A laboratory that runs many plate assays needs a benchtop semi-automated 96-channel pipettor. Its staff now fill plates with hand-held multichannel pipettes, which is slow and tiring, and results vary with the person. The instrument must meter the liquid itself. Moving between labware may be manual or powered.

Fresh tips, a reagent reservoir and a microplate must all stand on it at once, and used tips must go back into their rack. The laboratory does its own repairs, so worn liquid-end parts must be replaceable with hand tools. Reagents get spilled and surfaces are wiped daily. It is carried between benches and must travel without its moving parts swinging about.

Labware has the ANSI/SLAS footprint, 127.76 × 85.48 mm, with 12 × 8 places at 9 mm pitch. Racks stand 51 mm high empty and 67 mm with tips. The universal 300 µL tips are 54 mm long, with a socket that tapers from 5.4 mm near the rim to 4.7 mm at 8 mm depth.

| Need | Target or limit |
|---|---|
| Volume, all 96 channels | 5 to 300 µL |
| Error at 5 µL | 0.5 µL at most |
| Time to draw 300 µL | 3 s at most |
| Hand effort to load 96 tips | 80 N at most |
| Hand effort to change position | 20 N at most |
| Sideways push at the handle without a foot lifting | 30 N |
| Bench space, moving parts included | 550 × 320 mm |
| Height | 480 mm at most |
| Mass | 12 kg at most |
| Supply | 24 V DC adapter, 65 W |
| Powered moving parts | out of reach of a 12 mm test finger |
| Production | 200 a year |
| Works cost | €2,500 at most |

**Design reasoning**

**What loads the machine**

Drawing liquid takes little force. Pushing on 96 tips takes much more. I estimate 2.1 N a tip, so about 200 N in all, and this load sizes the lift, the slide and the deck. Pulling tips off takes about 1.4 N each. Both figures need testing with real tips.

**Move the head, not the labware**

Three labware positions at 140 mm pitch form a row 408 mm wide. If the head stood still and the row slid 140 mm each way, it would sweep 688 mm, well over the 550 mm allowed. So the labware stays put and a column carries the head along a rail behind it.

Motors could drive the slide and the lift. The lift motor would then have to deliver over 200 N above an open deck, with guarding to match. The cost limit decides it: the hand slides and lowers the head, and one motor does the metering, where people differ.

**A rail for an overhung hand**

With the lever level, the grip is 219 mm ahead of the rail's centre line. At the tip-rack position the lift stops inside the column, so 80 N there puts at most 80 × 0.219 = 17.5 N m on the rail, and the head's weight adds about 4 N m. Across a 30 mm wide rail that is a couple of about 700 N, shared by two ball blocks. A 15 mm rail would double it.

A sprung wheel drops into three notches to centre the head. The spring gives about 20 N, and the 12 mm wheel climbs out of a 6 mm notch at 30°, so leaving a position takes roughly 10 to 12 N plus rail drag.

**Turning 80 N into tip force**

The head runs on two 12 mm hardened shafts in four ball bushings. An 80 N gas spring carries the 63 N of head and lever, so the head stays up when released.

The lever pivots on the head. Its grip is 182 mm ahead of the pivot, and its tail, 68 mm behind, is held down by two links to the carriage. The head therefore feels (182 + 68) / 68 = 3.7 times the hand's force. Tips and surplus spring force need 217 N, or 59 N at the grip. A plain handle on the head would need all 217 N.

The arms are 19 × 5 mm stainless. If one arm took the whole 80 N, stress at its 8 mm pivot bore would be 14,560 N mm / 278 mm³ = 52 MPa.

The stroke is 61 mm down to two adjustable posts, at the reservoir and the microplate. Raised, the tip ends clear an emptied rack by 9 mm. Lowered, they stand 2 mm above the reservoir floor, and the stop screw can take them 1.5 mm further.

**Ninety-six pistons on one screw**

A 4 mm piston displaces 12.57 µL per millimetre, so 25 mm of travel gives 314 µL. A 3 mm piston would need 42 mm for 300 µL and a taller head. A 5 mm piston would move only 0.25 mm for 5 µL, against 0.40 mm here, which makes any play count for more.

The motor turns a 2 mm lead screw directly, so a full step is 0.01 mm or 0.126 µL. Play of 0.04 mm would use up the whole 0.5 µL error. The nut is therefore sprung against backlash, and a foam pad holds each piston head on its seat with about 6 N.

Each O-ring drags about 1 N, so the set takes about 100 N, and perhaps twice that to break away. The motor gives 2π × 0.45 N m × 0.35 / 0.002 m = 495 N at standstill and is rated at 300 N in motion. The pistons sit 49 mm ahead of the screw, so a 200 N load makes 9.8 N m, or 272 N on each of two guide blocks 36 mm apart.

**Stripping with the same motor**

A second actuator for the tips would add cost and wiring. Instead, the piston plate travels 9 mm past its empty position. After a 1 mm gap it pushes two rods, which drive a stripper plate down 8 mm. The plate's underside is stepped by 1 mm, so tips start off 32 at a time, at about 45 N. Seals, overlapping groups and return springs together need about 200 N.

**Making 200 a year**

- **Structure and pump:** the thick aluminium pieces are milled from plate. At this volume no casting tool is needed, and bores that must line up are cut in one set-up.
- **Sheet pieces:** the column cover, skirt, stays and light angle are laser-cut and folded. The thinner flat plates are laser-cut. The guard round the stripper plate is a strip of clear polycarbonate, bent warm and cemented where its ends meet.
- **Pistons:** 19,200 a year justify cold heading in stainless steel, then grinding to size.
- **Tip fittings:** turned acetal, so no parting line crosses the O-ring groove.
- **Covers:** the sculpted head cover, scoop and console are moulded in ABS. Shut-off edges lean 3°.
- **Grip:** rubber, moulded over an aluminium core and the arm ends.

Rails, ball blocks, bushings, gas spring, motor with screw, seals, display and keypad are bought.

**Spills, leads and fingers**

An apron on the carriage shields the rail from splashes, and threads in the deck are drilled through so that they drain. All internal leads stay in the head and cross no moving joint. Coiled service loops let the panel come out with its leads plugged in.

An angle that carries the tip lights leaves a 1 mm slot in front of the cylinder block. About 6 mm remains at each side. The striker plate closes the drive from below.

The stripper plate moves below the cover. As the tips go back, the head is 31 mm down and 37 mm would stand open between cover and rack. A clear guard, screwed to the cylinder block, therefore surrounds the plate and reaches 26 mm below the block. It leaves 9.5 mm above the rack's rim and 11.5 mm at its finger notches, and the tip lights shine through it. At the rear it passes the depth posts with 1.5 mm to spare.

**Assembly and repair**

The deck gets its rail, stops and posts, then the carriage and shafts. The pump is built aside, joined to the carrier and drive, and lowered over the shafts. Links, lights, head cover, lever, column covers and console follow.

A worn fitting pulls out of the cylinder block and a new one is pushed in. With four chin screws and two rear screws out, the console lifts off with panel, main board and display. A pull-ring plunger locks the slide for carrying, and a coin-slotted screw locks the lift.

**Check against the brief**

- **Volume:** met, 314 µL at full stroke for the 300 µL asked. Low-volume delivery is to be tested.
- **Error at 5 µL:** to be tested. One full step is 0.126 µL.
- **Drawing time:** met, 23.9 mm at 12 mm/s is 2.0 s, with 3 s allowed.
- **Tip-loading effort:** 59 N worked out, to be tested with tips.
- **Position change:** about 11 to 14 N estimated with rail drag, to be tested.
- **Sideways push:** to be tested. I estimate that the far feet lift at 39 N, with the head up at the end stop.
- **Bench space:** met, 483 × 286 mm of the 550 × 320 mm through all movements, without the supply plug.
- **Height:** met, about 430 mm raised, under the 480 mm limit.
- **Mass:** about 11 kg against 12 kg, estimated from the drawn pieces: deck and rail 3.3 kg, column 1.7 kg, head and lever 5.8 kg. The full parts list has to be added up before release.
- **Supply:** met. The main board is fused at 2 A, or 48 W of the adapter's 65 W.
- **Finger access:** missed at the stripper plate, which the motor moves 8 mm. The guard leaves less than 12 mm open above the rack, but with the head raised a finger still reaches the plate from below. Before release, a switch must allow stripping only with the head lowered into the rack; its place, what works it and its lead to the main board have to be worked out. The guard, which gives a little when pushed, and the drive inside are to be tested with the probe.
- **Labware:** met. Both nests are 128.3 × 86 mm, and the rack holder takes the same footprint. The return of used tips to their rack is to be tested.
- **Repair with hand tools:** to be tested on worn fittings and seals.
- **Spills and wiping:** apron and draining threads are drawn. Covers, window and guard are to be tested with the laboratory's cleaning agents; any that craze need another plastic.
- **Carrying:** met, slide and lift each have a lock.
- **Production:** the processes suit 200 a year; the shop's capacity is to be tested.
- **Works cost:** not costed. Parts, machining and assembly must be priced against the €2,500 before release. Manual axes, one motor for two jobs and few moulds serve it.

Stability is the main trade-off of a tall head on a short deck. Run into an end stop at 0.2 m/s, the machine may lift its far feet by a couple of millimetres. Before release, damped end stops with more travel must take up this blow; their force and stroke have to be worked out, and tried with a brisk hand. The model doesn't yet have these damped end stops, nor the switch for stripping. The tip seal is the other weak spot: at the limits of tip, groove and cord its squeeze falls from 17 % to about 7 %, so every channel needs a leak test with the widest tips.

design.py (build123d, millimetres) builds the pieces and their assembly, and ends with product, the parts list, where each made piece names the folder of its shop programs. Its other words: bodies: what moves as one, the first standing still; joins: how the copies of a body hold; joints: a tree, each at 0 in the pose drawn; stops: copies that meet at the end of a range; loops: pins that close a linkage; couples: gears, screws, belts and cables; followers: pushed along until they touch; springs: their two ends; cables: drawn only; order: each copy with the way it comes from, and how far; show: about six seconds of the product at work; yearly: how many are made in a year; spec: the ratings, loads, sizes and flows of such a product; drives: what moves each axis; tools: tool points with their payload. Part 1 of 4:

FILE: design.py
"""Semi-automated 96-channel benchtop pipettor, 5 to 300 microlitres.

The hand slides the column over three stations and lowers the head with a lever; one stepper
moves 96 pistons and, by overtravel, strips the tips. The tip array is centred on x = y = 0.
"""

import math
from functools import cache
from typing import NamedTuple

from build123d import *


UP, DOWN, RIGHT, LEFT, BACK, FRONT = (0, 0, 1), (0, 0, -1), (1, 0, 0), (-1, 0, 0), (0, 1, 0), (0, -1, 0)
SIDES = (-1, 1)
ON_BASE = (Align.CENTER, Align.CENTER, Align.MIN)

# Metric screws: pitch, clearance hole, counterbore, and head of ISO 4762, ISO 7380 and ISO 10642
PITCH = {3: 0.5, 4: 0.7, 5: 0.8, 6: 1, 8: 1}
CLEAR = {3: 3.4, 4: 4.5, 5: 5.5}
CBORE = {3: 6, 4: 7.5}
CAP_HEAD = {3: (5.5, 3, 2.5), 4: (7, 4, 3)}
BUTTON_HEAD = {3: (5.7, 1.65, 2), 4: (7.6, 2.2, 2.5)}
SUNK_HEAD, SUNK_KEY = 2.24, {3: 2, 4: 2.5, 5: 3}
DRILL_POINT, LEAD_IN = 140, 0.4

# Labware: ANSI/SLAS 1-2004 footprint and ANSI/SLAS 4-2004 well grid
SLAS_L, SLAS_W, WELL_PITCH, COLUMNS, ROWS = 127.76, 85.48, 9, 12, 8
CHANNELS = [((i - (COLUMNS - 1) / 2) * WELL_PITCH, (j - (ROWS - 1) / 2) * WELL_PITCH) for j in range(ROWS) for i in range(COLUMNS)]
STATION = 140

# Deck
DECK_Z, DECK_T, DECK_HALF, DECK_FRONT, DECK_REAR, DECK_R, DECK_EDGE = 12, 6, 229, -98, 117, 12, 0.8
EDGE_BREAK = 0.3  # on the other edges of deck and detent strip that a hand meets
TOE_X, BAY_X, BAY_Y, BAY_MIDDLE, TOE_R = 148, 129, -83, -62, 18
FOOT_X, FOOT_H, FOOT_FLAT, FOOT_R, FOOT_W = 187, 5, 16, 25, 26
# Under rail and stations the plate stays 10 thick: it bears the tip-loading moment, and its pads stand 62 beyond the column's last place
SLAB_T, SLAB_FRONT, SLAB_INSET = 10, -45, 3
PAD_D, PAD_T = 12, 3
NEST_L, NEST_W, NEST_DEPTH, RELIEF_D, RELIEF_IN = 128.3, 86, 2, 8, 1.5  # pockets for the ANSI/SLAS footprint
RETAINER_L, RETAINER_FRONT, RETAINER_REAR, RETAINER_FLOOR, RETAINER_R = 137, -44, 50, 2.5, 2
RETAINER_LIP, RETAINER_WALL, RETAINER_GAP, RETAINER_SLOT = 7, 28, 125.6, 3  # for the short flange of ANSI/SLAS 3-2004
RETAINER_SCREW_X, RETAINER_SCREW_Y, RACK_STOP_Y = 45, -30, 45.7
POST_X, POST_Y, POST_TOP, POST_D, POST_NUT_D, POST_NUT_H = 60.5, 50, 70, 6, 7, 2.5
POST_SEAT, POST_SCREW_L, POST_SCREW_SUNK = 4.5, 20, 2
POST_SINK, POST_LIFT = 1.5, 9  # how far the stop screws can be set down and up

# Traverse: wide miniature rail, size 14, with two blocks
RAIL_Y, RAIL_L, RAIL_W, RAIL_H, RAIL_PITCH, RAIL_SCREWS, RAIL_CBORE = 82.5, 430, 30, 9, 40, 11, 4.5
BLOCK_X, BLOCK_L, BLOCK_W, BLOCK_H, BLOCK_GAP, BLOCK_HOLES = 25.25, 50, 50, 15, 3.5, (18, 35)
STOP_X, STOP_Y, STOP_D, STOP_H = 220, 63.5, 10, 7
STRIP_L, STRIP_FRONT, STRIP_T, STRIP_SCREW_Y, STRIP_SCREW_X = 350, 98.5, 3, 103.5, (-150, -90, -30, 30, 90, 150)
NOTCH_L, NOTCH_W, WHEEL_X, WHEEL_Y, WHEEL_D, WHEEL_W, WHEEL_PIN_D = 6, 7, 14, 111, 12, 3.8, 3  # the notches leave the wheel its end play
WHEEL_Z = DECK_Z + STRIP_T + math.sqrt(WHEEL_D**2 - NOTCH_L**2) / 2
DETENT_X, DETENT_Z, DETENT_H, DETENT_W, DETENT_LEG, DETENT_NOSE = -42, 33, 10, 11.4, 3.5, 4.5
DETENT_STEP, DETENT_STEP_X = 1, 6  # sinks the pivot's head into the arm, clear of the skirt
DETENT_SPRING_X, DETENT_SPRING_D, DETENT_WIRE, DETENT_SEAT = 10, 6, 0.8, 5.5
PLUNGER_X, PLUNGER_Y, PLUNGER_PIN_D, PLUNGER_HOLE, PLUNGER_STROKE = -71, 103.5, 4, 4.6, 3.6
BRACKET_W, BRACKET_H, BRACKET_Y, BRACKET_PAD, BRACKET_STANDS = 18, 12, (72, 111), 20, 4
BRACKET_SCREW_Y = (77, 87)

# Carriage and column
CARRIAGE_Z, CARRIAGE_H, CARRIAGE_HALF, CARRIAGE_FRONT, CARRIAGE_REAR = DECK_Z + BLOCK_H, 22, 60, 54.5, 105
CARRIAGE_TOP = CARRIAGE_Z + CARRIAGE_H
APRON_T, APRON_H, CARRIAGE_R = 2.5, 13, 3
LEG_T, LEG_REAR, LEG_R = 7, RAIL_Y - RAIL_W / 2 - 1, 3.5  # the apron's ends, which meet the end stops
TRAVERSE = STOP_X - STOP_D / 2 - CARRIAGE_HALF
LEDGE_HALF, LEDGE_REAR, LEDGE_T, BLOCK_SCREW_SUNK = 46.5, 120, 10, 10
SHAFT_X, SHAFT_Y, SHAFT_D, SHAFT_SEAT, SHAFT_FLOOR, SHAFT_CHAMFER = 45, 65, 12, 16, 6, 0.8
TIE_Z, TIE_H, TIE_HALF, TIE_FRONT, TIE_NOTCH, TIE_BRIDGE, TIE_R = 267, 16, 58, 55, 24, 72, 5
TIE_SCREW_X, LID_SCREW_X = 30, 12
SHAFT_Z = CARRIAGE_TOP - SHAFT_SEAT
SHAFT_L = TIE_Z + TIE_H - SHAFT_FLOOR - SHAFT_Z
BACK_Y, BACK_T, BACK_HALF, BACK_FLANGE, BACK_SCREW_Y, BACK_SCREW_X = 81, 2, 57.5, 18, 92.5, (-45, 0, 45)
BACK_H = TIE_Z + TIE_H - CARRIAGE_TOP - 0.5
COLUMN_HALF, COLUMN_T, COLUMN_GAP, COLUMN_SCREW_X = CARRIAGE_HALF - 0.5, 1.5, 0.5, 20
COLUMN_REAR, COLUMN_FLAT = LEDGE_REAR + COLUMN_T, COLUMN_HALF - 2 * COLUMN_T
SKIRT_Z, SKIRT_H, SKIRT_T, SKIRT_FRONT, SKIRT_SCREW_Y, SKIRT_SCREW_Z, SKIRT_BEVEL = 22.5, 28, 3, 58, 65, 36, 2
SKIRT_HALF, SKIRT_REAR = CARRIAGE_HALF + SKIRT_T, COLUMN_REAR + SKIRT_T
GAS_X, GAS_Y, GAS_ROD_D, GAS_TUBE_D, GAS_TUBE_L, GAS_STROKE = -BLOCK_X, 63, 4, 12, 112, 80
GAS_GUIDE, GAS_RESERVE = 12, 5  # rod left in the tube when fully out, and stroke left with the head at the top
BUMPER_BORE, BUMPER_CORD = 11, 3

# Head carrier
LIFT, RISE = 61, 8
DROP = LIFT - RISE
LIFT_STOP_X, LIFT_STOP_Z, LIFT_STOP_DROP, LIFT_SLOT_W = -20, 230, 61, 8  # ends the stroke where no post stands
CARRIER_Z, CARRIER_H, CARRIER_FRONT, CARRIER_REAR = 133, 117, 39, 79
CARRIER_HALF, FLANGE_HALF, FLANGE_REAR, CHANNEL_HALF, WEB_Y = 57.5, 70, 52, 32, 72
CARRIER_SCREWS = [(s * x, y) for s in SIDES for x, y in ((SHAFT_X, 46), (35, 75))]
BUSHING_D, BUSHING_L, SPACER_D, SPACER_WALL, SHAFT_HOLE = 21, 30, 20, 2, 13  # LM12UU ball bushings
SPACER_L = CARRIER_H - 2 * BUSHING_L - 0.4
STRIKER_T, ANVIL_D, ANVIL_SPIGOT, ANVIL_PRESS = 2, 8, 5, 0.04
ANVIL_H = CARRIER_Z - STRIKER_T - DROP - POST_TOP
PLATE_Z, PLATE_T, PLATE_FRONT, PLATE_R = CARRIER_Z + CARRIER_H, 6, -14, 4
PLATE_TOP = PLATE_Z + PLATE_T
LEAD_HOLE, LEAD_HOLE_D, GROMMET_BORE, GROMMET_FLANGE = (27.5, 48), 10, 4, 12.5  # the hole lets the sensor's plug through
HOLDER_BASE, HOLDER_W, HOLDER_RISE, HOLDER_BORE = 10, 5.6, 3.5, 3  # cable clips
LIGHT_CLIP, LAMP_CLIP_Z, SENSOR_CLIP = (8, -6), 165, (53, 228)
LOCK_Y, LOCK_Z, LOCK_D, LOCK_HEAD, LOCK_SLOT, LOCK_SLOT_DEPTH = 71.5, 268, 15, 3, 1.5, 1.2
LOCK_RELIEF_D, LOCK_RELIEF = 4.6, 2
LOCK_BLOCK_X, LOCK_BLOCK_T, LOCK_BLOCK_W, LOCK_BLOCK_H, LOCK_SCREW_PITCH = 63, 8, 15, 19, 9

# Pump: 96 pistons of 4 mm, 12.57 microlitres a millimetre
PUMP_Z, PUMP_H, PUMP_HALF, PUMP_R = 128, 44, 66, 3
PUMP_SCREW_X, PUMP_SCREW_Z, PUMP_DOWEL_Z, DOWEL_D, DOWEL_L = 62, (141, 165), 153, 4, 16
# The dowels are pressed into one piece. In the other, the left one of a pair enters a reamed hole and the right one a slot
# that points at this hole, so that they go in whatever their distance scatters
DOWEL_SEAT, DOWEL_SLOT_L, DOWEL_SLOT_W, DOWEL_SLOT_DEPTH = DOWEL_L / 2 + 1, 4.6, 4.03, DOWEL_L / 2 + 0.5
PISTON_D, PISTON_L, PISTON_HEAD_D, PISTON_HEAD_H, CYLINDER_D, PISTON_HOLE = 4, 48, 5.6, 2, 4.4, 4.8
# The seat's wall centres each greased ring and squeezes it 13 % onto its piston (8 to 18 % at the cord's limits); it drags about 1 N.
# So squeezed it is 1.61 high and fills the seat to 82 %; the seal plate only keeps it in
SEAL_BORE, SEAL_CORD, SEAL_SEAT_D, SEAL_SEAT_H, SEAL_MOUTH, SEAL_PLATE_T, MOVING_HALF = 3.8, 1.5, 6.6, 1.65, 7, 3, 38
SEAL_SCREWS = [(i * WELL_PITCH, j * WELL_PITCH) for i in (-5, -2, 2, 5) for j in (-3, 0, 3)]
DRAW, EJECT, EJECT_GAP = 25, 8, 1
PISTON_PLATE_Z = PUMP_Z + PUMP_H + SEAL_PLATE_T + 1 + EJECT + EJECT_GAP
PISTON_PLATE_T, PISTON_BLOCK_H, PISTON_DOWEL_Y = 8, 26, 14
CUSHION_T, CUSHION_SQUEEZED, CUSHION_ROOM, CUSHION_PLAY, CUSHION_HALF, ISLAND_D = 1.5, 1, 1.6, 0.3, 55, 6  # the foam pad on the pistons' heads
PISTON_SUNK = PISTON_HEAD_H + CUSHION_SQUEEZED
PISTON_BLOCK_Z = PISTON_PLATE_Z + PISTON_PLATE_T
BUFFER_Y, BUFFER_H = 10, PLATE_Z - PISTON_BLOCK_Z - PISTON_BLOCK_H - DRAW
ISLAND_X, LAND_X, PISTON_SCREW_Y = 4 * WELL_PITCH, 61, 3 * WELL_PITCH
ISLANDS = [(s * ISLAND_X, k * PISTON_SCREW_Y) for s in SIDES for k in (-1, 0, 1)]
PISTON_SCREWS = ISLANDS + [(a * LAND_X, b * PISTON_SCREW_Y) for a in SIDES for b in SIDES]
LIGHTENING_D, LIGHTENING_PITCH, LIGHTENING_WALL = 18, 24, 8
SHANK_D, SHANK_L, NECK_D, NECK_L = 6.4, 6, 4.9, 2
NOSE_L, UPPER_BAND_D, WAIST_D, LOWER_BAND_D, BAND_W, BAND_H = 6.5, 5.4, 4.5, 4.7, 0.4, 0.7
# The lower band carries a PTFE-coated O-ring of 60 Shore A, which the tip squeezes 17 %: 7 % is left with tip, groove and cord at their limits,
# and a tip that seats 0.5 short loses 2.5 %. A tip goes on with about 2.1 N, all 96 with 200 N, and comes off with 1.4 N
RING_BORE, RING_CORD, RING_GROOVE_D, RING_GROOVE_W, RING_LIP = 3.2, 1, 3.3, 1.3, 1
SPIGOT_D, SPIGOT_L, SPIGOT_PRESS, SHANK_CONE, AIR_BORE = 5, 6, 0.06, 0.9, 1.8
STRIPPER_HALF, STRIPPER_DEPTH, STRIPPER_T, STRIPPER_HOLE, STRIPPER_R = 65.5, 41, 5, 6.7, 3
STRIPPER_MOUTH, STRIPPER_STEP, STEP_DEPTH, STEP_HALVES = 7.7, 1, 36.5, (4 * WELL_PITCH, 2 * WELL_PITCH)
# The guard round the stripper plate leaves 11.5 open over the rack's finger notches as the tips go back, and clears the retainer with the head right down
GUARD_DEPTH, GUARD_T, GUARD_H, GUARD_R, GUARD_EAR, GUARD_SCREW_Y, GUARD_SCREW_H = 43, 2, 26, 3, (20, 13), 15, 8
ROD_X, ROD_D, ROD_STEM_D, ROD_STEM_L, ROD_PLAY, ROD_GUIDE_L = 59, 8, 5, 34, 0.05, 10
ROD_L = PISTON_PLATE_Z - EJECT_GAP - PUMP_Z
RETURN_SPRING_D, RETURN_WIRE = 7.2, 0.7
TIP_Z, TIP_L, TIP_RIM_D, TIP_COLLAR_L = 120.5, 54, 7.4, 16
TIP_WALL, TIP_RIBS = 0.4, 6

# Piston drive: NEMA 17 stepper with a Tr8x2 screw, and a size 12 miniature guide with two blocks
SCREW_Y, SCREW_D, SCREW_LEAD, SCREW_L = 49, 8, 2, 96
MOTOR_W, MOTOR_H, MOTOR_PILOT, MOTOR_HOLES = 42.3, 48, 22, 31  # NEMA 17
NUT_D, NUT_L, NUT_FLANGE, NUT_FLANGE_T, NUT_FLATS, NUT_PCD = 14, 27, 26, 4, 16, 20
NUT_PILOT_L, NUT_SPRING_D = 5, 13
GUIDE_Z, GUIDE_L, GUIDE_W, GUIDE_H, GUIDE_PITCH, GUIDE_CBORE = 188.5, 110, 12, 8, 25, 4.5
RUNNER_Z, RUNNER_PITCH, RUNNER_L, RUNNER_W, RUNNER_H, RUNNER_GAP, RUNNER_HOLES = 179, 36, 34.7, 27, 13, 3, (15, 20)
RIDGE_W, RIDGE_H, LIP_T = 3, 2, 2  # the reference edges for rail and blocks
SLIDE_Z, SLIDE_H, SLIDE_HALF, SLIDE_FLANGE, SLIDE_RELIEF, SLIDE_SUNK = 149, 68, 26.5, 9, 2, 6
SLIDE_REAR, SLIDE_BODY, SLIDE_TOP = WEB_Y - RUNNER_H, RUNNER_W / 2 + LIP_T, SLIDE_Z + SLIDE_H
SLIDE_SCREW_X, SLIDE_SCREW_PITCH, SLIDE_DOWEL_X, SLIDE_DOWEL_Z = 22, 9, 15, 197.5
VANE_X, VANE_T, VANE_H, VANE_REAR = 23.5, 2, 18, 62
SENSOR_Z, SENSOR_W, SENSOR_H, SENSOR_SLOT, SENSOR_SCREW_PITCH = 177, 13.4, 15, 5, 16

# Lever and links
PIVOT_Y, PIVOT_Z, LEVER_ANGLE, GRIP_REACH, TAIL_REACH = 45.5, 195, 29.5, 182, 68
ARM_X, ARM_T, ARM_W = 76, 5, 19
PIN_D, PIN_SEAT, PIN_THREAD, PIN_HEAD_D, PIN_HEAD_H = 6, 4, 9.5, 10, 4.5  # ISO 7379 shoulder screws
DETENT_PIN_SEAT, LINK_PIN_SEAT = PIN_SEAT + DETENT_STEP, 3.5  # the links' seats leave end play to plate as rolled
BUSH_D, BUSH_PRESS, BUSH_BORE, PIN_PLAY, BUSH_FLANGE_D, BUSH_FLANGE_T = 8, 0.06, 6.1, 0.04, 11, 0.9
TAIL_Y = PIVOT_Y + TAIL_REACH * math.cos(math.radians(LEVER_ANGLE))
TAIL_Z = PIVOT_Z - TAIL_REACH * math.sin(math.radians(LEVER_ANGLE))
ROD_SLOT_W, ROD_SLOT_END = 9, PIVOT_Y + TAIL_REACH + 4
LINK_X, LINK_Y, LINK_Z, LINK_W = LEDGE_HALF + 1, 112.5, CARRIAGE_TOP - LEDGE_T / 2, 12
LINK_L = math.hypot(TAIL_Y - LINK_Y, TAIL_Z - LINK_Z)
LINK_LEAN = math.degrees(math.atan2(LINK_Y - TAIL_Y, TAIL_Z - LINK_Z))
SLEEVE_D, SLEEVE_WALL, SLEEVE_L = 8, 0.8, 2 * (LINK_X - BUSH_FLANGE_T - 0.2)
CLIP_X, CLIP_D, CLIP_T, CLIP_GROOVE, CROSS_ROD_HALF = ARM_X + ARM_T + BUSH_FLANGE_T + 0.1, 5, 0.7, 0.8, 84.5  # DIN 6799 clips
GRIP_HALF, GRIP_W, GRIP_H, GRIP_BOW, GRIP_EDGE = 84, 25, 21, 10, 2.5
GRIP_FLARE, GRIP_CUFF, GRIP_SWELL = (56, 77), 7, 4
CORE_W, CORE_T, CORE_STRAIGHT, CORE_SCREW_PITCH = 15, 10, 13, 8

# Head cover, scoop and console, moulded along z; their heights count from the cover's lower edge
SKIN_Z, DRAFT = 130, 0.6
SHUT_OFF = 3  # edges along which the mould's halves shut on each other lean by this angle
LEAN, SHUT_LEAN = math.tan(math.radians(DRAFT)), math.tan(math.radians(SHUT_OFF))
COVER_HALF, COVER_FRONT, COVER_BOW, COVER_REAR, COVER_R, COVER_WALL, COVER_EDGE = 74.8, -61.7, 14, 86, 8, 2.8, 1.2
RIM_H, RIM_SLOPE, RETURN_X, HEM_R = 141, 14, 61.3, 2
SEAT_H = PLATE_TOP - SKIN_Z
WAIST_H, COVER_COVE = SEAT_H / 2, COVER_WALL / 2  # where the open back is narrowest, and the radius inside the rear corners
LUG_X, LUG_Y, LUG_W, LUG_T = 64.5, (2, 57), 9, 3
LOCK_FACE = COVER_HALF - 1.5
LOCK_STROKE = LOCK_FACE - LOCK_HEAD - LOCK_BLOCK_X - LOCK_BLOCK_T / 2
SHELL_WALL = 2.5
# Sections of the scoop, parallel to the rim: height at y = 0, half width, front, bow, corner radius
SCOOP, SCOOP_BAND = [(RIM_H - 1, 70.3, -57, 13.3, 4.5), (149, 66, -36, 16.5, 8), (160, 63.3, -20, 20, 12)], 4
SCOOP_COVE = 2  # where the flare meets the upright wall
SHOULDER_X, SHOULDER_Y, SHOULDER_H = 59, 51, 244  # where the console rests on the scoop
SCOOP_HEEL = [(84.8, 163.5), (80.4, 163.5), (76.5, 100)]  # above the cover's rim, the scoop's sides reach back and fill the console's arch
SCOOP_SIDE = [(-80, 100), (-80, 170), (7, 170), (37, 239), (SHOULDER_Y - 5, SHOULDER_H), (SHOULDER_Y + 5, SHOULDER_H), (80.9, 229), (83.4, 182), *SCOOP_HEEL]
POST_BOSS_D, POST_RIB, POST_ROOM_D, CHIN_PLATE_H = 9, 1.6, 9.6, 164
POSTS = [(22, -8, CHIN_PLATE_H), (51.5, 24, 165)]  # x, y and top of the scoop's posts
CHIN_T, CHIN_HALF, CHIN_FRONT, CHIN_TONGUE, CHIN_BOSS_D, CHIN_SCREW_X, CHIN_SCREW_Y = 2, 63.5, -49.5, 30, 7, 56.5, (-39.5, -29)
CONSOLE_HALF, CONSOLE_BASE, CONSOLE_REAR, CONSOLE_R, CONSOLE_CROWN, CONSOLE_EDGE = 66.7, 140, 126.5, 9, 4, 4.5
FACE_TOP, FACE_BOTTOM, FACE_PROUD, REAR_TOP = 94.5, -95, 2, 250
CHIN_H, CHIN_SLOPE = 168, 9
ARCH, ARCH_R = [(8, 160), (40, 236), (52, 241), (80, 227), (85.2, 165), (86.6, CONSOLE_BASE)], 8  # behind the cover, the arch's edge leans as a shut-off
JACK_X, JACK_H, JACK_D = 0, 229, 8
JACK_Y = CONSOLE_REAR - (JACK_H - CONSOLE_BASE) * LEAN
# Two stays rise from the head plate and reach over the column to the console's rear wall, either side of the jack
STAY_X, STAY_T, STAY_FLANGE, STAY_HOLE_X, STAY_ARM, STAY_R, CLINCH_D = 35, 2, 19, 11, 16, 12, 5.4
STAY_FOOT, STAY_SCREW_Y, STAY_KNEE = (4, 38), (11, 31), 32
STAY_H, STAY_REAR = JACK_H - SEAT_H + STAY_ARM / 2, JACK_Y - SHELL_WALL - STAY_ARM / 2 * LEAN

# Tip lights, on an angle that also closes the slot between cylinder block and cover, so that no finger reaches the piston plate
LIGHT_Y, LIGHT_Z, LIGHT_L, LIGHT_W, LIGHT_SCREW_X, LIGHT_SOCKET_X = -49, 137, 80, 10, 12, 33
ANGLE_LEG, ANGLE_T, ANGLE_GAP, ANGLE_SCREW_X, ANGLE_SCREW_H, ANGLE_WINDOW = 16, 2, 1, 5 * WELL_PITCH, 10, (8, 6.4)
BOARD_T, INSERT_D, INSERT_L = 1.6, 4, 3

# Control panel, in its own plane about the knob
PANEL_Y, PANEL_H, PANEL_TILT, PANEL_T, OVERLAY_T = -29, 208, 27, 2, 0.5
RECESS_HALF, RECESS_TOP, RECESS_BOTTOM, RECESS_BOW, RECESS_R, RECESS_BEVEL = 51.5, 85, -43, 4, 9, 1.5
LEDGE_END_Y = 4
PANEL_LEDGE, PANEL_PLAY, PANEL_SCREWS = 2, 0.3, [(s * 45.5, v) for s in SIDES for v in (8, 35)]
WINDOW_V, WINDOW_L, WINDOW_W, WINDOW_R, WINDOW_LAP, WINDOW_PLAY = 61, 81.5, 18.8, 1.5, 1.5, 0.3
KEY_ANGLES, KEY_INNER, KEY_OUTER, KEY_HALVES, KEY_R, KEY_PROUD = (0, 60, 120, 180, 245, 295), 23, 39, (7, 11.5), 2.5, 0.6
POWER_KEY, POWER_KEY_D = (-42, -28), 13
TAIL_V, TAIL_SLOT, TAIL_SOCKET_V = -38, (13, 3), -30  # where the keypad's flat tail passes the plate and meets the board
STANDOFF_D, STANDOFF_L = 4.2, 10
BOARD_SCREWS = [(a * 34, b * 20) for a in SIDES for b in SIDES]
BOARD_OUTLINE = [(39, -35), (39, 41.5), (-39, 41.5), (-39, -35)]
DISPLAY_L, DISPLAY_W, DISPLAY_HOLES, DISPLAY_GLASS = 116, 37, (108, 29), (92, 24, 7.5)
DISPLAY_SCREWS = [(a * DISPLAY_HOLES[0] / 2, WINDOW_V + b * DISPLAY_HOLES[1] / 2) for a in SIDES for b in SIDES]
MOUNT_T, MOUNT_W, MOUNT_SCREWS = 5, 8, [(s * 45.5, 21.5) for s in SIDES]
SOCKET_V, SOCKETS = 37, {"supply": 32, "light": 19, "sensor": 7, "motor": -8, "display": -26}  # no plug fits another's socket
XH_PITCH, XH_W, XH_H, PLUG_H, PLUG_GRIP = 2.5, 5.8, 7, 9.8, 0.04  # JST XH
VH_PITCH, VH_L, VH_W, VH_BASE, VH_PIN, VH_HOLE, VH_H, VH_PLUG_H = 3.96, 7.9, (-2, 4.8), 3.2, 1.14, 1.7, 10.9, 16.5  # JST VH, for the supply
KNOB_D, KNOB_H, KNOB_GAP, KNOB_BORE, KNOB_DEPTH, KNOB_SCREW_H, KNOB_SCREW_ANGLE, KNOB_EDGE = 29.5, 15, 1, 6, 10, 4.5, -30, 0.8
ENCODER_HOLE, ENCODER_LUG_V, ENCODER_LUG_D = 8, 5.6, 2.6

# Labware on the deck
RACK_L, RACK_W, RACK_H, RACK_FLANGE, RACK_WALL = 122, 82, 47, 2, 1.5
WAFER_H, WAFER_TAB, TUBE_D, TUBE_BORE, TUBE_H = 9, 26, 8, 5.6, 6
RESERVOIR_H, RESERVOIR_RIM, RESERVOIR_FLOOR = 28, 5, 1.5
MICROPLATE_H, WELL_D, WELL_DEPTH, WELL_RIM_D, WELL_RIM_H = 14.35, 6.9, 11.3, 8.2, 0.8

PANEL = Plane((0, PANEL_Y, PANEL_H), RIGHT, (0, -math.cos(math.radians(PANEL_TILT)), math.sin(math.radians(PANEL_TILT))))


class Holes(NamedTuple):
    """Like holes in one face: where they start, the way the face looks, and what each tool cuts."""

    at: list
    out: tuple
    drill: float
    depth: float
    through: bool = False
    flat: bool = False
    cbore: tuple = None
    sink: float = None
    tap: tuple = None
    ream: tuple = None


def level(points, z):
    return [(x, y, z) for x, y in points]


def plain(at, out, d, thickness):
    return Holes(at, out, d, thickness, through=True)


def pocketed(at, out, d, depth):
    return Holes(at, out, d, depth, flat=True)


def clearance(at, out, m, thickness, sunk=0):
    return Holes(at, out, CLEAR[m], thickness, through=True, cbore=(CBORE[m], sunk) if sunk else None)


def countersunk(at, out, m, thickness):
    return Holes(at, out, CLEAR[m], thickness, through=True, sink=SUNK_HEAD * m)


def tapped(at, out, m, depth, through=False):
    return Holes(at, out, round(m - PITCH[m], 1), depth + (0 if through else 3 * PITCH[m]), through, tap=(m, depth))


def reamed(at, out, d, depth, through=False):
    return Holes(at, out, d - (0.3 if d < 13 else 0.5), depth, through, flat=not through, sink=d + 2 * LEAD_IN, ream=(d, depth - (0 if through else 0.5)))


def pin_seats(at, out, depth=PIN_SEAT):
    """Reamed seat and thread for an ISO 7379 shoulder screw."""
    return [tapped(at, out, 5, depth + PIN_THREAD + 1.5), reamed(at, out, PIN_D, depth)]


def places(at, out, lift=0):
    return [Plane(Vector(p) + Vector(out) * lift, z_dir=out).location for p in at]


def cutter(h):
    """All that the tools take out of one hole, along -z."""
    with BuildPart() as tool:
        for d, depth in filter(None, ((h.drill, h.depth), h.cbore, h.tap, h.ream)):
            with Locations((0, 0, -depth)):
                Cylinder(d / 2, depth, align=ON_BASE)
        if h.sink:
            with Locations((0, 0, -h.sink / 2)):
                Cone(0, h.sink / 2, h.sink / 2, align=ON_BASE)
        if not (h.through or h.flat):
            point = h.drill / 2 / math.tan(math.radians(DRILL_POINT / 2))
            with Locations((0, 0, -h.depth - point)):
                Cone(0, h.drill / 2, point, align=ON_BASE)
    return tool.part


def drill(groups):
    """Cuts these holes in the part that is being built."""
    for h, tool in [(h, cutter(h)) for h in groups]:
        with Locations(*places(h.at, h.out)):
            add(tool, mode=Mode.SUBTRACT)


def dowel_slot(at, out):
    """Cuts a slot along x, with its lead-in, in the part that is being built."""
    mouth = Plane(at, RIGHT, out)
    with BuildPart() as tool:
        with BuildSketch(mouth):
            SlotOverall(DOWEL_SLOT_L, DOWEL_SLOT_W)
        extrude(amount=-DOWEL_SLOT_DEPTH)
        with BuildSketch(mouth):
            SlotOverall(DOWEL_SLOT_L + 2 * LEAD_IN, DOWEL_SLOT_W + 2 * LEAD_IN)
        extrude(amount=-2 * LEAD_IN, taper=45)
    add(tool.part, mode=Mode.SUBTRACT)


def block(x, y, z, mode=Mode.ADD):
    """A box between two values on each axis, in the part that is being built."""
    with Locations((min(x), min(y), min(z))):
        Box(abs(x[1] - x[0]), abs(y[1] - y[0]), abs(z[1] - z[0]), align=Align.MIN, mode=mode)


def both(half):
    return -half, half


def mirrored(half):
    """A closed outline from its right half."""
    return half + [(-x, y) for x, y in reversed(half)]


def outline(points, radius=0, corners=None):
    """A polygon, with all corners or the numbered ones rounded."""
    with BuildSketch() as sketch:
        with BuildLine():
            Polyline(*points, close=True)
        make_face()
        if radius:
            chosen = [points[k] for k in corners] if corners else points
            fillet([v for v in sketch.vertices() if any(math.dist((v.X, v.Y), p) < 0.01 for p in chosen)], radius)
    return sketch.sketch


def rectangle(x, y, radius=0):
    return outline([(x[0], y[0]), (x[1], y[0]), (x[1], y[1]), (x[0], y[1])], radius)


def hexagon(flats):
    with BuildSketch() as sketch:
        RegularPolygon(flats / 2, 6, major_radius=False)
    return sketch.sketch


def turned(points):
    """A half section (radius, z), stood up for a revolve about z."""
    return Plane.XZ * outline(points)


def sloped(height, slope):
    """A plane that rises toward the rear."""
    return Plane((0, 0, height), RIGHT, (0, -math.sin(math.radians(slope)), math.cos(math.radians(slope))))


# ---------------------------------------------------------------- covers


def bowed_plan(half, front, bow, rear, radius, slope=0):
    """Plan with a bowed front and round front corners, as it lies in a plane of that slope."""
    k = 1 / math.cos(math.radians(slope))
    with BuildSketch() as plan:
        with BuildLine():
            ThreePointArc((-half, (front + bow) * k), (0, front * k), (half, (front + bow) * k))
            Polyline((half, (front + bow) * k), (half, rear * k), (-half, rear * k), (-half, (front + bow) * k))
        make_face()
        fillet(plan.vertices().group_by(Axis.Y)[0], radius)
    return plan.sketch


def console_half(height):
    return CONSOLE_HALF - (height - CONSOLE_BASE) * LEAN


def crowned(plane, bottom, top, wall):
    """Section of the console in that plane: leaning sides under a crowned top."""
    foot, shoulder = [(console_half(plane.from_local_coords((0, v)).Z) - wall, v) for v in (bottom, top - CONSOLE_CROWN)]
    with BuildSketch() as section:
        with BuildLine():
            ThreePointArc(shoulder, (0, top), (-shoulder[0], shoulder[1]))
            Polyline((-shoulder[0], shoulder[1]), (-foot[0], bottom), foot, shoulder)
        make_face()
        fillet(section.vertices().group_by(Axis.Y)[-1], CONSOLE_R - wall)
    return plane * section.sketch


def recess_outline(inset=0, drop=0):
    half, top, bottom = RECESS_HALF - inset, RECESS_TOP - inset, RECESS_BOTTOM + inset - drop
    with BuildSketch() as recess:
        with BuildLine():
            ThreePointArc((half, top - RECESS_BOW), (0, top), (-half, top - RECESS_BOW))
            Line((-half, top - RECESS_BOW), (-half, bottom + RECESS_BOW))
            ThreePointArc((-half, bottom + RECESS_BOW), (0, bottom), (half, bottom + RECESS_BOW))
            Line((half, bottom + RECESS_BOW), (half, top - RECESS_BOW))
        make_face()
        fillet(recess.vertices(), RECESS_R - inset)
    return recess.sketch


def chin(y):
    return CHIN_H + y * math.tan(math.radians(CHIN_SLOPE))


def below_console():
    """All that lies under the console's lower edge: the chin, the arch over the scoop, and the base behind it."""
    (y0, z0), (y1, z1) = ARCH[:2]
    foot = y0 + (chin(y0) - z0) * (y1 - y0) / (z1 - z0)
    points = [(-120, 60), (-120, chin(-120)), (foot, chin(foot)), *ARCH[1:], (180, CONSOLE_BASE), (180, 60)]
    return extrude(Plane.YZ * outline(points, ARCH_R, corners=(2, 3, 4, 5)), 2 * CONSOLE_HALF, both=True)


LUGS = [(s * LUG_X, y) for s in SIDES for y in LUG_Y]
COVER_HOLES = [plain([(COVER_HALF, LOCK_Y, LOCK_Z - SKIN_Z)], RIGHT, LOCK_D + 2, 2 * COVER_WALL),
               *(plain([(s * COVER_HALF, PIVOT_Y, PIVOT_Z - SKIN_Z)], (s, 0, 0), PIN_D + 1, 2 * COVER_WALL) for s in SIDES)]


def cover_plan(inset=0):
    with BuildSketch() as plan:
        add(bowed_plan(COVER_HALF, COVER_FRONT, COVER_BOW, COVER_REAR, COVER_R))
        if inset:
            offset(amount=-inset, kind=Kind.INTERSECTION)
    return plan.sketch


def opening_edge(height):
    """The open back widens from its waist both ways: the core forms its lower half, the cavity its upper half"""
    return RETURN_X + abs(min(height, SEAT_H) - WAIST_H) * SHUT_LEAN + max(height - SEAT_H, 0) * LEAN, height


def cover_opening():
    """The open back, where the column stands."""
    side = mirrored([opening_edge(height) for height in (0, WAIST_H, SEAT_H, 2 * RIM_H)])
    return extrude(Plane.XZ.offset(-COVER_REAR) * outline(side), 12, both=True)


def cover_room(start, inset):
    """The inside from that height to the lugs."""
    with BuildPart() as room:
        extrude(Plane.XY.offset(start) * cover_plan(inset), SEAT_H - start, taper=DRAFT)
        fillet([e for e in room.edges() if e.center().Y > COVER_REAR - 2 * COVER_WALL and abs(e.center().X) > RETURN_X], COVER_COVE)
    return room.part


def make_head_cover():
    """Inside, the draft turns round at the lugs that hang it on the head plate."""
    top = SEAT_H + 50
    with BuildPart() as cover:
        extrude(cover_plan(), top, taper=DRAFT)
        fillet([e for e in cover.edges() if e.center().Y > COVER_REAR - 2 and e.length > SEAT_H and abs(e.center().X) > RETURN_X], COVER_WALL)
        split(bisect_by=sloped(RIM_H, RIM_SLOPE), keep=Keep.BOTTOM)
        fillet(cover.faces().sort_by(Axis.Z)[-1].edges(), COVER_EDGE)
        fillet(cover.faces().sort_by(Axis.Z)[0].edges(), HEM_R)
        add(cover_room(0, COVER_WALL), mode=Mode.SUBTRACT)
        add(cover_room(top, COVER_WALL + (2 * SEAT_H - top) * LEAN - 0.05), mode=Mode.SUBTRACT)
        add(cover_opening(), mode=Mode.SUBTRACT)
        for x, y in LUGS:
            block((x - math.copysign(LUG_W / 2, x), math.copysign(COVER_HALF - COVER_WALL, x)), (y - LUG_W / 2, y + LUG_W / 2), (SEAT_H, SEAT_H + LUG_T))
        drill([clearance(level(LUGS, SEAT_H + LUG_T), UP, 4, LUG_T), *COVER_HOLES])
    return cover.part


SCOOP_POSTS = [(s * x, y, top) for s in SIDES for x, y, top in POSTS]


def scoop_body(wall=0):
    """The scoop's outer form, or with a wall the room inside it."""

    def section(row, rise=0):
        z, half, front, bow, r = row
        inset = wall + rise * LEAN
        return sloped(z - wall * 0.8 + rise, RIM_SLOPE) * bowed_plan(half - inset, front + inset + wall * 0.2, bow, COVER_REAR + wall, max(r - wall, 2), RIM_SLOPE)

    with BuildPart() as body:
        loft([section(row) for row in SCOOP])
        loft([section(SCOOP[0], -SCOOP_BAND), section(SCOOP[0])], ruled=True)
        loft([section(SCOOP[-1]), section(SCOOP[-1], 100)], ruled=True)
        crease = [e for e in section(SCOOP[-1]).edges() if e.center().Y < COVER_REAR - 1]
        fillet([body.edges().sort_by_distance(e @ 0.5)[0] for e in crease], SCOOP_COVE + wall)
    return body.part


def scoop_limits():
    """What is kept of that form: its side view, less the notch for the chin plate."""
    with BuildPart() as limits:
        extrude(Plane.YZ * outline(SCOOP_SIDE), COVER_HALF, both=True)
        extrude(Plane.XY.offset(CHIN_PLATE_H) * rectangle(both(CHIN_TONGUE + 1), (COVER_FRONT, 0)), 20, dir=UP, taper=-SHUT_OFF, mode=Mode.SUBTRACT)
    return limits.part


def post_rooms():
    """Over the rear posts: room for screw and key, which the mould's cavity forms."""
    x, y, top = POSTS[1]
    height = SHOULDER_H + 1 - top
    with BuildPart() as rooms:
        with Locations(*[(s * x, y, top) for s in SIDES]):
            Cone(POST_ROOM_D / 2, POST_ROOM_D / 2 + height * SHUT_LEAN, height, align=ON_BASE)
    return rooms.part


def scoop_rib(x, y, top):
    """The web that ties a post to the front wall or to the side, where it runs on up to the edge."""
    plane, end, top = (Plane.XZ.offset(-y), COVER_FRONT - y, top) if y < 0 else (Plane.YZ.offset(x), math.copysign(COVER_HALF, x) - x, SHOULDER_H)
    middle, foot = (x if y < 0 else y), RIM_H - SCOOP_BAND + y * math.tan(math.radians(RIM_SLOPE)) + 2
    section = [(middle + s * (POST_RIB / 2 + (z - foot) * LEAN), z) for s, z in ((-1, foot), (1, foot), (1, top), (-1, top))]
    return extrude(plane * outline(section), abs(end), dir=FRONT if y < 0 else (math.copysign(1, x), 0, 0))


def make_scoop():
    with BuildPart() as room:
        add(scoop_body(SHELL_WALL))
        add([scoop_rib(*post) for post in SCOOP_POSTS], mode=Mode.SUBTRACT)
    with BuildPart() as scoop:
        add(scoop_body())
        add(room.part, mode=Mode.SUBTRACT)
        add(scoop_limits(), mode=Mode.INTERSECT)
        add(post_rooms(), mode=Mode.SUBTRACT)
        for x, y, top in SCOOP_POSTS:
            with Locations((x, y, SEAT_H)):
                Cone(POST_BOSS_D / 2 - (top - SEAT_H) * LEAN, POST_BOSS_D / 2, top - SEAT_H, align=ON_BASE)
                Cone(CLEAR[4] / 2 + (top - SEAT_H) * LEAN, CLEAR[4] / 2, top - SEAT_H, align=ON_BASE, mode=Mode.SUBTRACT)
    return scoop.part


CHIN_SCREWS = [(s * CHIN_SCREW_X, y) for s in SIDES for y in CHIN_SCREW_Y]
PANEL_SEAT = PANEL.offset(-OVERLAY_T - PANEL_T)
CONSOLE_HOLES = [plain([(JACK_X, JACK_Y + 0.5, JACK_H)], BACK, JACK_D + 0.3, SHELL_WALL + 1),
                 clearance([(s * STAY_X, JACK_Y + 0.5, JACK_H) for s in SIDES], BACK, 4, SHELL_WALL + 1),
                 plain([tuple(PANEL_SEAT.from_local_coords(p)) for p in PANEL_SCREWS], tuple(PANEL.z_dir), INSERT_D, INSERT_L),
                 countersunk([tuple(PANEL_SEAT.from_local_coords(p)) for p in MOUNT_SCREWS], tuple(PANEL.z_dir), 3, INSERT_L)]


def console_body(wall=0):
    """The console's outer form, or with a wall the room inside it."""
    rear = Plane((0, CONSOLE_REAR - wall, CONSOLE_BASE), RIGHT, (0, -1, -LEAN))
    with BuildPart() as body:
        loft([crowned(PANEL.offset(FACE_PROUD - wall), FACE_BOTTOM, FACE_TOP - wall, wall), crowned(rear, -20, REAR_TOP - CONSOLE_BASE - wall * 1.1, wall)], ruled=True)
        ends = body.faces().filter_by(PANEL) + body.faces().filter_by(rear)
        fillet([e for f in ends for e in f.edges().sort_by(Axis.Z)[1:]], CONSOLE_EDGE - wall)
    return body.part


def sill(depth):
    """How far the window's lower edges fall over that depth: they lie level, for the mould's slide."""
    return depth * math.tan(math.radians(PANEL_TILT + DRAFT))


def window_sections():
    """From the back of the ledge out through the bevelled recess."""
    wall = PANEL_T + OVERLAY_T + FACE_PROUD - RECESS_BEVEL
    return [PANEL_SEAT.offset(-INSERT_L) * recess_outline(PANEL_LEDGE + 0.1, -sill(INSERT_L)), PANEL_SEAT * recess_outline(PANEL_LEDGE),
            PANEL_SEAT * recess_outline(), PANEL_SEAT.offset(wall) * recess_outline(-0.1, sill(wall)),
            PANEL.offset(FACE_PROUD + 1) * recess_outline(-RECESS_BEVEL - 1.1, sill(wall))]


def console_window():
    sections = window_sections()
    with BuildPart() as window:
        loft(sections[:2], ruled=True)
        loft(sections[2:], ruled=True)
    return window.part


def panel_tab(u, v):
    """Takes an insert for the panel, or the screw of a display mount"""
    x = u + math.copysign(1.5, u)
    return loft([PANEL_SEAT.offset(-depth) * Pos(x, v + sill(depth - INSERT_L / 2)) * SlotOverall(LUG_W + 3 + depth / 10, LUG_W + depth / 10, mode=Mode.PRIVATE) for depth in (0, INSERT_L)], ruled=True)


@cache
def console_moulding():
    floor, tabs = CHIN_PLATE_H + CHIN_T, [panel_tab(u, v) for u, v in PANEL_SCREWS + MOUNT_SCREWS]
    # The ledge for the panel runs out below the top of the window
    with BuildPart() as frame:
        loft([PANEL_SEAT.offset(-INSERT_L) * recess_outline(-SHELL_WALL), PANEL.offset(1) * recess_outline(-SHELL_WALL - 0.5)], ruled=True)
        split(bisect_by=Plane.XY.offset(floor), keep=Keep.TOP)
        split(bisect_by=Plane((0, LEDGE_END_Y, PANEL_H + RECESS_TOP), RIGHT, (0, -1, 3 * LEAN)), keep=Keep.TOP)
    inside = console_body(SHELL_WALL)
    with BuildPart() as room:
        add(inside)
        add(frame.part, mode=Mode.SUBTRACT)
        # Bosses for the chin plate, and ribs that rest on the scoop
        with Locations(*level(CHIN_SCREWS, floor)):
            Cone(CHIN_BOSS_D / 2, CHIN_BOSS_D / 2 + 60 * LEAN, 60, align=ON_BASE, mode=Mode.SUBTRACT)
        for s in SIDES:
            rib = rectangle((s * SHOULDER_X, s * CONSOLE_HALF), (SHOULDER_Y - POST_RIB / 2, SHOULDER_Y + POST_RIB / 2))
            extrude(Plane.XY.offset(SHOULDER_H) * rib, 50, dir=UP, taper=-DRAFT, mode=Mode.SUBTRACT)
    with BuildPart() as pins:
        with Locations(*level(CHIN_SCREWS, floor)):
            Cone(INSERT_D / 2, INSERT_D / 2 - 60 * LEAN, 60, align=ON_BASE)
        add(inside, mode=Mode.INTERSECT)
    with BuildPart() as console:
        add(console_body())
        add([room.part, pins.part, below_console(), console_window()], mode=Mode.SUBTRACT)
        add(tabs)
    return console.part


def make_console():
    moulding = console_moulding()
    with BuildPart() as console:
        add(moulding)
        drill(CONSOLE_HOLES)
    return console.part


CHIN_HOLES = [clearance(level(CHIN_SCREWS, CHIN_T), UP, 3, CHIN_T), clearance([(x, y, CHIN_T) for x, y, top in SCOOP_POSTS if top == CHIN_PLATE_H], UP, 4, CHIN_T)]


def chin_outline():
    """It follows the scoop's front, and has a tongue that lies on its posts."""
    _, half, front, bow, _ = SCOOP[-1]
    with BuildSketch() as plate:
        add(rectangle(both(CHIN_HALF), (CHIN_FRONT, front + bow - 6), 2.5))
        add(bowed_plan(half + 2, front - 0.8, bow + 1.2, COVER_REAR, 1), mode=Mode.SUBTRACT)
        add(rectangle(both(CHIN_TONGUE), (CHIN_FRONT + 5, POSTS[0][1] + 7), 3))
    return plate.sketch


def make_chin_plate():
    """Closes the console from below and carries its front; with its four screws and the two of the stays out, the console lifts off with panel and boards."""
    with BuildPart() as plate:
        extrude(chin_outline(), CHIN_T)
        drill(CHIN_HOLES)
    return plate.part


def folded(points, t, corners):
    """The section of a bent sheet from its outer corners and its inner ones; each bend has an inner radius of one thickness."""
    outer, inner = points
    with BuildSketch() as section:
        add(outline(outer + inner[::-1]))
        for line, radius in ((inner, t), (outer, 2 * t)):
            fillet([section.vertices().sort_by_distance(line[k])[0] for k in corners], radius)
    return section.sketch


def channel(half, front, rear, t):
    return folded([mirrored([(half - k, rear - k), (half - k, front)][::-1]) for k in (0, t)], t, (1, 2))


STAY_SCREWS = [(s * STAY_X, y) for s in SIDES for y in STAY_SCREW_Y]


def stay_edges():
    """The web's corners (y, z): up its front to the rear bend, and from there back to the foot's bend."""
    (front, heel), bend = STAY_FOOT, 2 * STAY_T
    return ([(front, bend), (front, STAY_ARM), (STAY_KNEE, STAY_H), (STAY_REAR - bend, STAY_H)],
            [(STAY_REAR - bend, STAY_H - STAY_ARM), (heel, STAY_H - STAY_ARM), (heel, bend)])


def make_console_stay():
    """The web's outer face is x = 0; the foot stands on z = 0, and the rear tab takes a clinch nut."""
    upper, lower = stay_edges()
    foot = [[(k, STAY_ARM), (k, k), (STAY_FLANGE, k)] for k in (0, STAY_T)]
    tab = [[(k, STAY_REAR - STAY_ARM), (k, STAY_REAR - k), (STAY_FLANGE, STAY_REAR - k)] for k in (0, STAY_T)]
    with BuildPart() as stay:
        extrude(Plane.YZ * outline(upper + lower, STAY_R, corners=(2, 5)), STAY_T, dir=RIGHT)
        extrude(Plane.XZ.offset(-STAY_FOOT[0]) * folded(foot, STAY_T, (1,)), STAY_FOOT[1] - STAY_FOOT[0], dir=BACK)
        extrude(Plane.XY.offset(STAY_H) * folded(tab, STAY_T, (1,)), STAY_ARM, dir=DOWN)
        drill([clearance([(STAY_HOLE_X, y, STAY_T) for y in STAY_SCREW_Y], UP, 4, STAY_T),
               plain([(STAY_HOLE_X, STAY_REAR, STAY_H - STAY_ARM / 2)], BACK, CLINCH_D, STAY_T)])
    return stay.part


COLUMN_TOP, COLUMN_FOOT = TIE_Z + TIE_H + COLUMN_T, CARRIAGE_TOP - LEDGE_T
COLUMN_SIDES = (CARRIAGE_TOP + COLUMN_GAP, COLUMN_TOP - 3 * COLUMN_T)
COLUMN_SCREWS = [(s * COLUMN_SCREW_X, LINK_Z) for s in SIDES]
SKIRT_NOTCH = (BRACKET_Y[0] - 0.5, BRACKET_Y[0] + BRACKET_PAD + BRACKET_STANDS), CARRIAGE_Z + BRACKET_H + 0.5
SKIRT_HOLES = [countersunk([(s * SKIRT_HALF, SKIRT_SCREW_Y, SKIRT_SCREW_Z)], (s, 0, 0), 3, SKIRT_T) for s in SIDES]


def make_column_cover():
    """A channel with a lid folded onto the top tie; the slots for the lever's cross rod are open, so it draws off to the rear."""
    back = [[(COLUMN_REAR - k, COLUMN_FOOT), (COLUMN_REAR - k, COLUMN_TOP - k), (TIE_BRIDGE, COLUMN_TOP - k)] for k in (0, COLUMN_T)]
    with BuildPart() as cover:
        extrude(Plane.XY.offset(COLUMN_SIDES[0]) * channel(COLUMN_HALF, BACK_Y, COLUMN_REAR, COLUMN_T), COLUMN_SIDES[1] - COLUMN_SIDES[0], dir=UP)
        extrude(Plane.YZ * folded(back, COLUMN_T, (1,)), COLUMN_FLAT, both=True)
        with BuildSketch(Plane.YZ):
            with Locations((BACK_Y, TAIL_Z)):
                SlotOverall(2 * (ROD_SLOT_END - BACK_Y), ROD_SLOT_W)
        extrude(amount=COLUMN_HALF, both=True, mode=Mode.SUBTRACT)
        drill([clearance(level(LID_SCREWS, COLUMN_TOP), UP, 3, COLUMN_T), clearance([(x, COLUMN_REAR, z) for x, z in COLUMN_SCREWS], BACK, 3, COLUMN_T)])
    return cover.part

def make_skirt():
    """Covers carriage, blocks and detent; the notch is for the lock bracket."""
    with BuildPart() as skirt:
        extrude(Plane.XY.offset(SKIRT_Z) * channel(SKIRT_HALF, SKIRT_FRONT, SKIRT_REAR, SKIRT_T), SKIRT_H, dir=UP)
        rim = skirt.faces().sort_by(Axis.Z)[-1].edges()
        chamfer([e for e in rim if abs(e.center().X) > SKIRT_HALF - 2 and e.center().Y > SKIRT_FRONT + 1 or e.center().Y > SKIRT_REAR - 1], SKIRT_BEVEL)
        block((-SKIRT_HALF, 0), SKIRT_NOTCH[0], (SKIRT_Z, SKIRT_NOTCH[1]), Mode.SUBTRACT)
        drill([*SKIRT_HOLES, clearance([(x, SKIRT_REAR, z) for x, z in COLUMN_SCREWS], BACK, 3, SKIRT_T)])
    return skirt.part


# ---------------------------------------------------------------- lever: the arms point along -x

CORE_SCREWS = [s * CORE_SCREW_PITCH / 2 for s in SIDES]
ARM_HOLES = [reamed([(0, 0, ARM_T), (TAIL_REACH, 0, ARM_T)], UP, BUSH_D, ARM_T, True),
             countersunk([(y - GRIP_REACH, 0, ARM_T) for y in CORE_SCREWS], UP, 3, ARM_T)]
LINK_HOLES = [reamed([(0, 0, ARM_T), (LINK_L, 0, ARM_T)], UP, BUSH_D, ARM_T, True)]
CORE_HOLES = [tapped([(s * ARM_X, y, 0) for y in CORE_SCREWS], (s, 0, 0), 3, 8) for s in SIDES]


def bar_outline(start, end, width):
    with BuildSketch() as bar:
        with Locations(((start + end) / 2, 0)):
            SlotCenterToCenter(end - start, width)
    return bar.sketch


def make_lever_arm():
    with BuildPart() as arm:
        extrude(bar_outline(-GRIP_REACH, TAIL_REACH, ARM_W), ARM_T)
        drill(ARM_HOLES)
    return arm.part


def make_link():
    with BuildPart() as link:
        extrude(bar_outline(0, LINK_L, LINK_W), ARM_T)
        drill(LINK_HOLES)
    return link.part


def core_outline():
    half, knee = CORE_W / 2, ARM_X - CORE_STRAIGHT
    with BuildSketch() as core:
        with BuildLine():
            ThreePointArc((-ARM_X, -half), (0, -half - GRIP_BOW), (ARM_X, -half))
            Polyline((ARM_X, -half), (ARM_X, half), (knee, half))
            ThreePointArc((knee, half), (0, half - GRIP_BOW), (-knee, half))
            Polyline((-knee, half), (-ARM_X, half), (-ARM_X, -half))
        make_face()
    return core.sketch


def make_grip_core():
    with BuildPart() as core:
        extrude(core_outline(), CORE_T / 2, both=True)
        drill(CORE_HOLES)
    return core.part


@cache
def grip_form():
    """The bowed bar, which swells into a cuff round each arm."""
    with BuildPart() as form:
        for x in range(-GRIP_HALF, GRIP_HALF + 1, 7):
            t = min(max((abs(x) - GRIP_FLARE[0]) / (GRIP_FLARE[1] - GRIP_FLARE[0]), 0), 1)
            flare = t * t * (3 - 2 * t)
            with BuildSketch(Plane.YZ.offset(x)):
                with Locations((GRIP_CUFF * flare / 2 - GRIP_BOW * (1 - (x / GRIP_HALF) ** 2) + 0.5, 0)):
                    Ellipse((GRIP_W + GRIP_CUFF * flare) / 2, (GRIP_H + GRIP_SWELL * flare) / 2)
        loft()
        fillet([e for f in form.faces().filter_by(Plane.YZ) for e in f.edges()], GRIP_EDGE)
    return form.part


@cache
def grip_insert():
    """Core and arms as they lie in the grip's mould."""
    with BuildPart() as insert:
        extrude(core_outline(), CORE_T / 2, both=True)
        for s in SIDES:
            extrude(Plane.YZ.offset(s * (ARM_X + ARM_T / 2)) * bar_outline(0, GRIP_REACH + TAIL_REACH, ARM_W), ARM_T / 2, both=True)
    return insert.part


def make_grip():
    form, insert = grip_form(), grip_insert()
    with BuildPart() as grip:
        add(form)
        add(insert, mode=Mode.SUBTRACT)
    return grip.part


def make_pivot_bush():
    """The flange stands on z = 0, the body goes down into the eye; the bore closes to its running size as it is pressed in."""
    bore, body = BUSH_BORE / 2, (BUSH_D + BUSH_PRESS) / 2
    with BuildPart() as bush:
        revolve(turned([(bore, BUSH_FLANGE_T), (BUSH_FLANGE_D / 2, BUSH_FLANGE_T), (BUSH_FLANGE_D / 2, 0), (body, 0),
                        (body, 0.5 - ARM_T), (body - 0.3, -ARM_T), (bore, -ARM_T)]))
    return bush.part


def make_cross_rod():
    """Cut from hardened and ground h6 shafting; it runs in the bushes of arms and links."""
    r, end = PIN_D / 2, CROSS_ROD_HALF
    half = [(r, CLIP_X), (CLIP_D / 2, CLIP_X), (CLIP_D / 2, CLIP_X + CLIP_GROOVE), (r, CLIP_X + CLIP_GROOVE), (r, end - LEAD_IN), (r - LEAD_IN, end), (0, end)]
    with BuildPart() as rod:
        revolve(turned(half + [(x, -z) for x, z in reversed(half)]))
    return rod.part


def make_rod_sleeve():
    """Keeps the links apart and their upper bushes in."""
    with BuildPart() as tube:
        Cylinder(SLEEVE_D / 2, SLEEVE_L)
        Hole(SLEEVE_D / 2 - SLEEVE_WALL)
    return tube.part


# ---------------------------------------------------------------- control panel


def window_outline(grow=0):
    return rectangle(both(WINDOW_L / 2 + grow), (WINDOW_V - WINDOW_W / 2 - grow, WINDOW_V + WINDOW_W / 2 + grow), WINDOW_R + grow)


def panel_outline(window_grow, drop=0):
    edge, window = recess_outline(PANEL_PLAY, drop), window_outline(window_grow)
    with BuildSketch() as panel:
        add(edge)
        add(window, mode=Mode.SUBTRACT)
        Circle(ENCODER_HOLE / 2, mode=Mode.SUBTRACT)
    return panel.sketch


def panel_blank():
    """With the seat for the window and the slot for the keypad's tail."""
    panel = panel_outline(WINDOW_LAP + WINDOW_PLAY)
    with BuildSketch() as blank:
        add(panel)
        with Locations((0, TAIL_V)):
            SlotOverall(*TAIL_SLOT, mode=Mode.SUBTRACT)
    return blank.sketch


PANEL_HOLES = [countersunk(level(PANEL_SCREWS, PANEL_T), UP, 3, PANEL_T), plain(level(BOARD_SCREWS, PANEL_T), UP, STANDOFF_D, PANEL_T)]


def make_panel_plate():
    with BuildPart() as plate:
        extrude(panel_blank(), PANEL_T)
        drill(PANEL_HOLES)
    return plate.part


def make_window():
    with BuildPart() as window:
        extrude(window_outline(WINDOW_LAP), PANEL_T)
    return window.part


MOUNT_HOLES = [tapped(level([p for p in DISPLAY_SCREWS + MOUNT_SCREWS if p[0] > 0], MOUNT_T), UP, 3, MOUNT_T, True)]


def mount_outline():
    (u, v), outer, top = MOUNT_SCREWS[1], DISPLAY_L / 2, WINDOW_V + DISPLAY_W / 2
    toe, heel, instep = u - MOUNT_W / 2, v - MOUNT_W / 2, v + MOUNT_W / 2
    return outline([(outer, top), (outer - MOUNT_W, top), (outer - MOUNT_W, instep), (toe, instep), (toe, heel), (outer, heel)], 2)


def make_display_mount():
    """The display is wider than the console's window, so two of these hold it from inside; the left one is turned over."""
    with BuildPart() as mount:
        extrude(mount_outline(), MOUNT_T, dir=UP)
        drill(MOUNT_HOLES)
    return mount.part


KNOB_SEAT = reamed([(0, 0, 0)], DOWN, KNOB_BORE, KNOB_DEPTH)
KNOB_HOLES = [tapped([(KNOB_D / 2, 0, KNOB_SCREW_H)], RIGHT, 3, KNOB_D / 2 - 2, True)]


def make_knob():
    with BuildPart() as knob:
        Cylinder(KNOB_D / 2, KNOB_H, align=ON_BASE)
        chamfer(knob.edges().filter_by(GeomType.CIRCLE), KNOB_EDGE)
        drill([KNOB_SEAT, *KNOB_HOLES])
    return knob.part


def make_main_board():
    with BuildPart() as board:
        extrude(outline(BOARD_OUTLINE), BOARD_T)
        drill([plain(level(BOARD_SCREWS, BOARD_T), UP, 3.2, BOARD_T), plain([(0, s * ENCODER_LUG_V, BOARD_T) for s in SIDES], UP, ENCODER_LUG_D, BOARD_T),
               plain([(SOCKETS["supply"] + s * VH_PITCH / 2, SOCKET_V, BOARD_T) for s in SIDES], UP, VH_HOLE, BOARD_T)])
    return board.part


LIGHT_SCREWS = [(s * LIGHT_SCREW_X, LIGHT_Y) for s in SIDES]
ANGLE_SCREWS = [(s * ANGLE_SCREW_X, LIGHT_Z + ANGLE_SCREW_H) for s in SIDES]
ANGLE_HOLES = [clearance([(x, -ANGLE_T, ANGLE_SCREW_H) for x, _ in ANGLE_SCREWS], FRONT, 3, ANGLE_T),
               tapped([(x, y + CARRIER_FRONT, 0) for x, y in LIGHT_SCREWS], DOWN, 3, ANGLE_T, True)]


def angle_shelf(rear):
    """As wide as the cylinder block. Its front follows the inside of the cover; the lights' socket fills the window."""
    inside = Pos(0, CARRIER_FRONT) * cover_plan(COVER_WALL + ANGLE_GAP)
    with BuildSketch() as shelf:
        add(rectangle(both(PUMP_HALF), (COVER_FRONT, rear)))
        add(inside, mode=Mode.INTERSECT)
        with Locations((LIGHT_SOCKET_X, LIGHT_Y + CARRIER_FRONT)):
            RectangleRounded(*ANGLE_WINDOW, 0.5, mode=Mode.SUBTRACT)
    return shelf.sketch


def make_light_angle():
    """Its heel is the x axis."""
    root = -2 * ANGLE_T - 1
    shelf, section = angle_shelf(root), [[(root, k), (-k, k), (-k, ANGLE_LEG)] for k in (0, ANGLE_T)]
    with BuildPart() as angle:
        extrude(shelf, ANGLE_T, dir=UP)
        extrude(Plane.YZ * folded(section, ANGLE_T, (1,)), PUMP_HALF, both=True)
        drill(ANGLE_HOLES)
    return angle.part


def make_light_board():
    with BuildPart() as board:
        Box(LIGHT_L, LIGHT_W, BOARD_T, align=ON_BASE)
        drill([plain([(x, 0, BOARD_T) for x, _ in LIGHT_SCREWS], UP, 3.2, BOARD_T)])
    return board.part
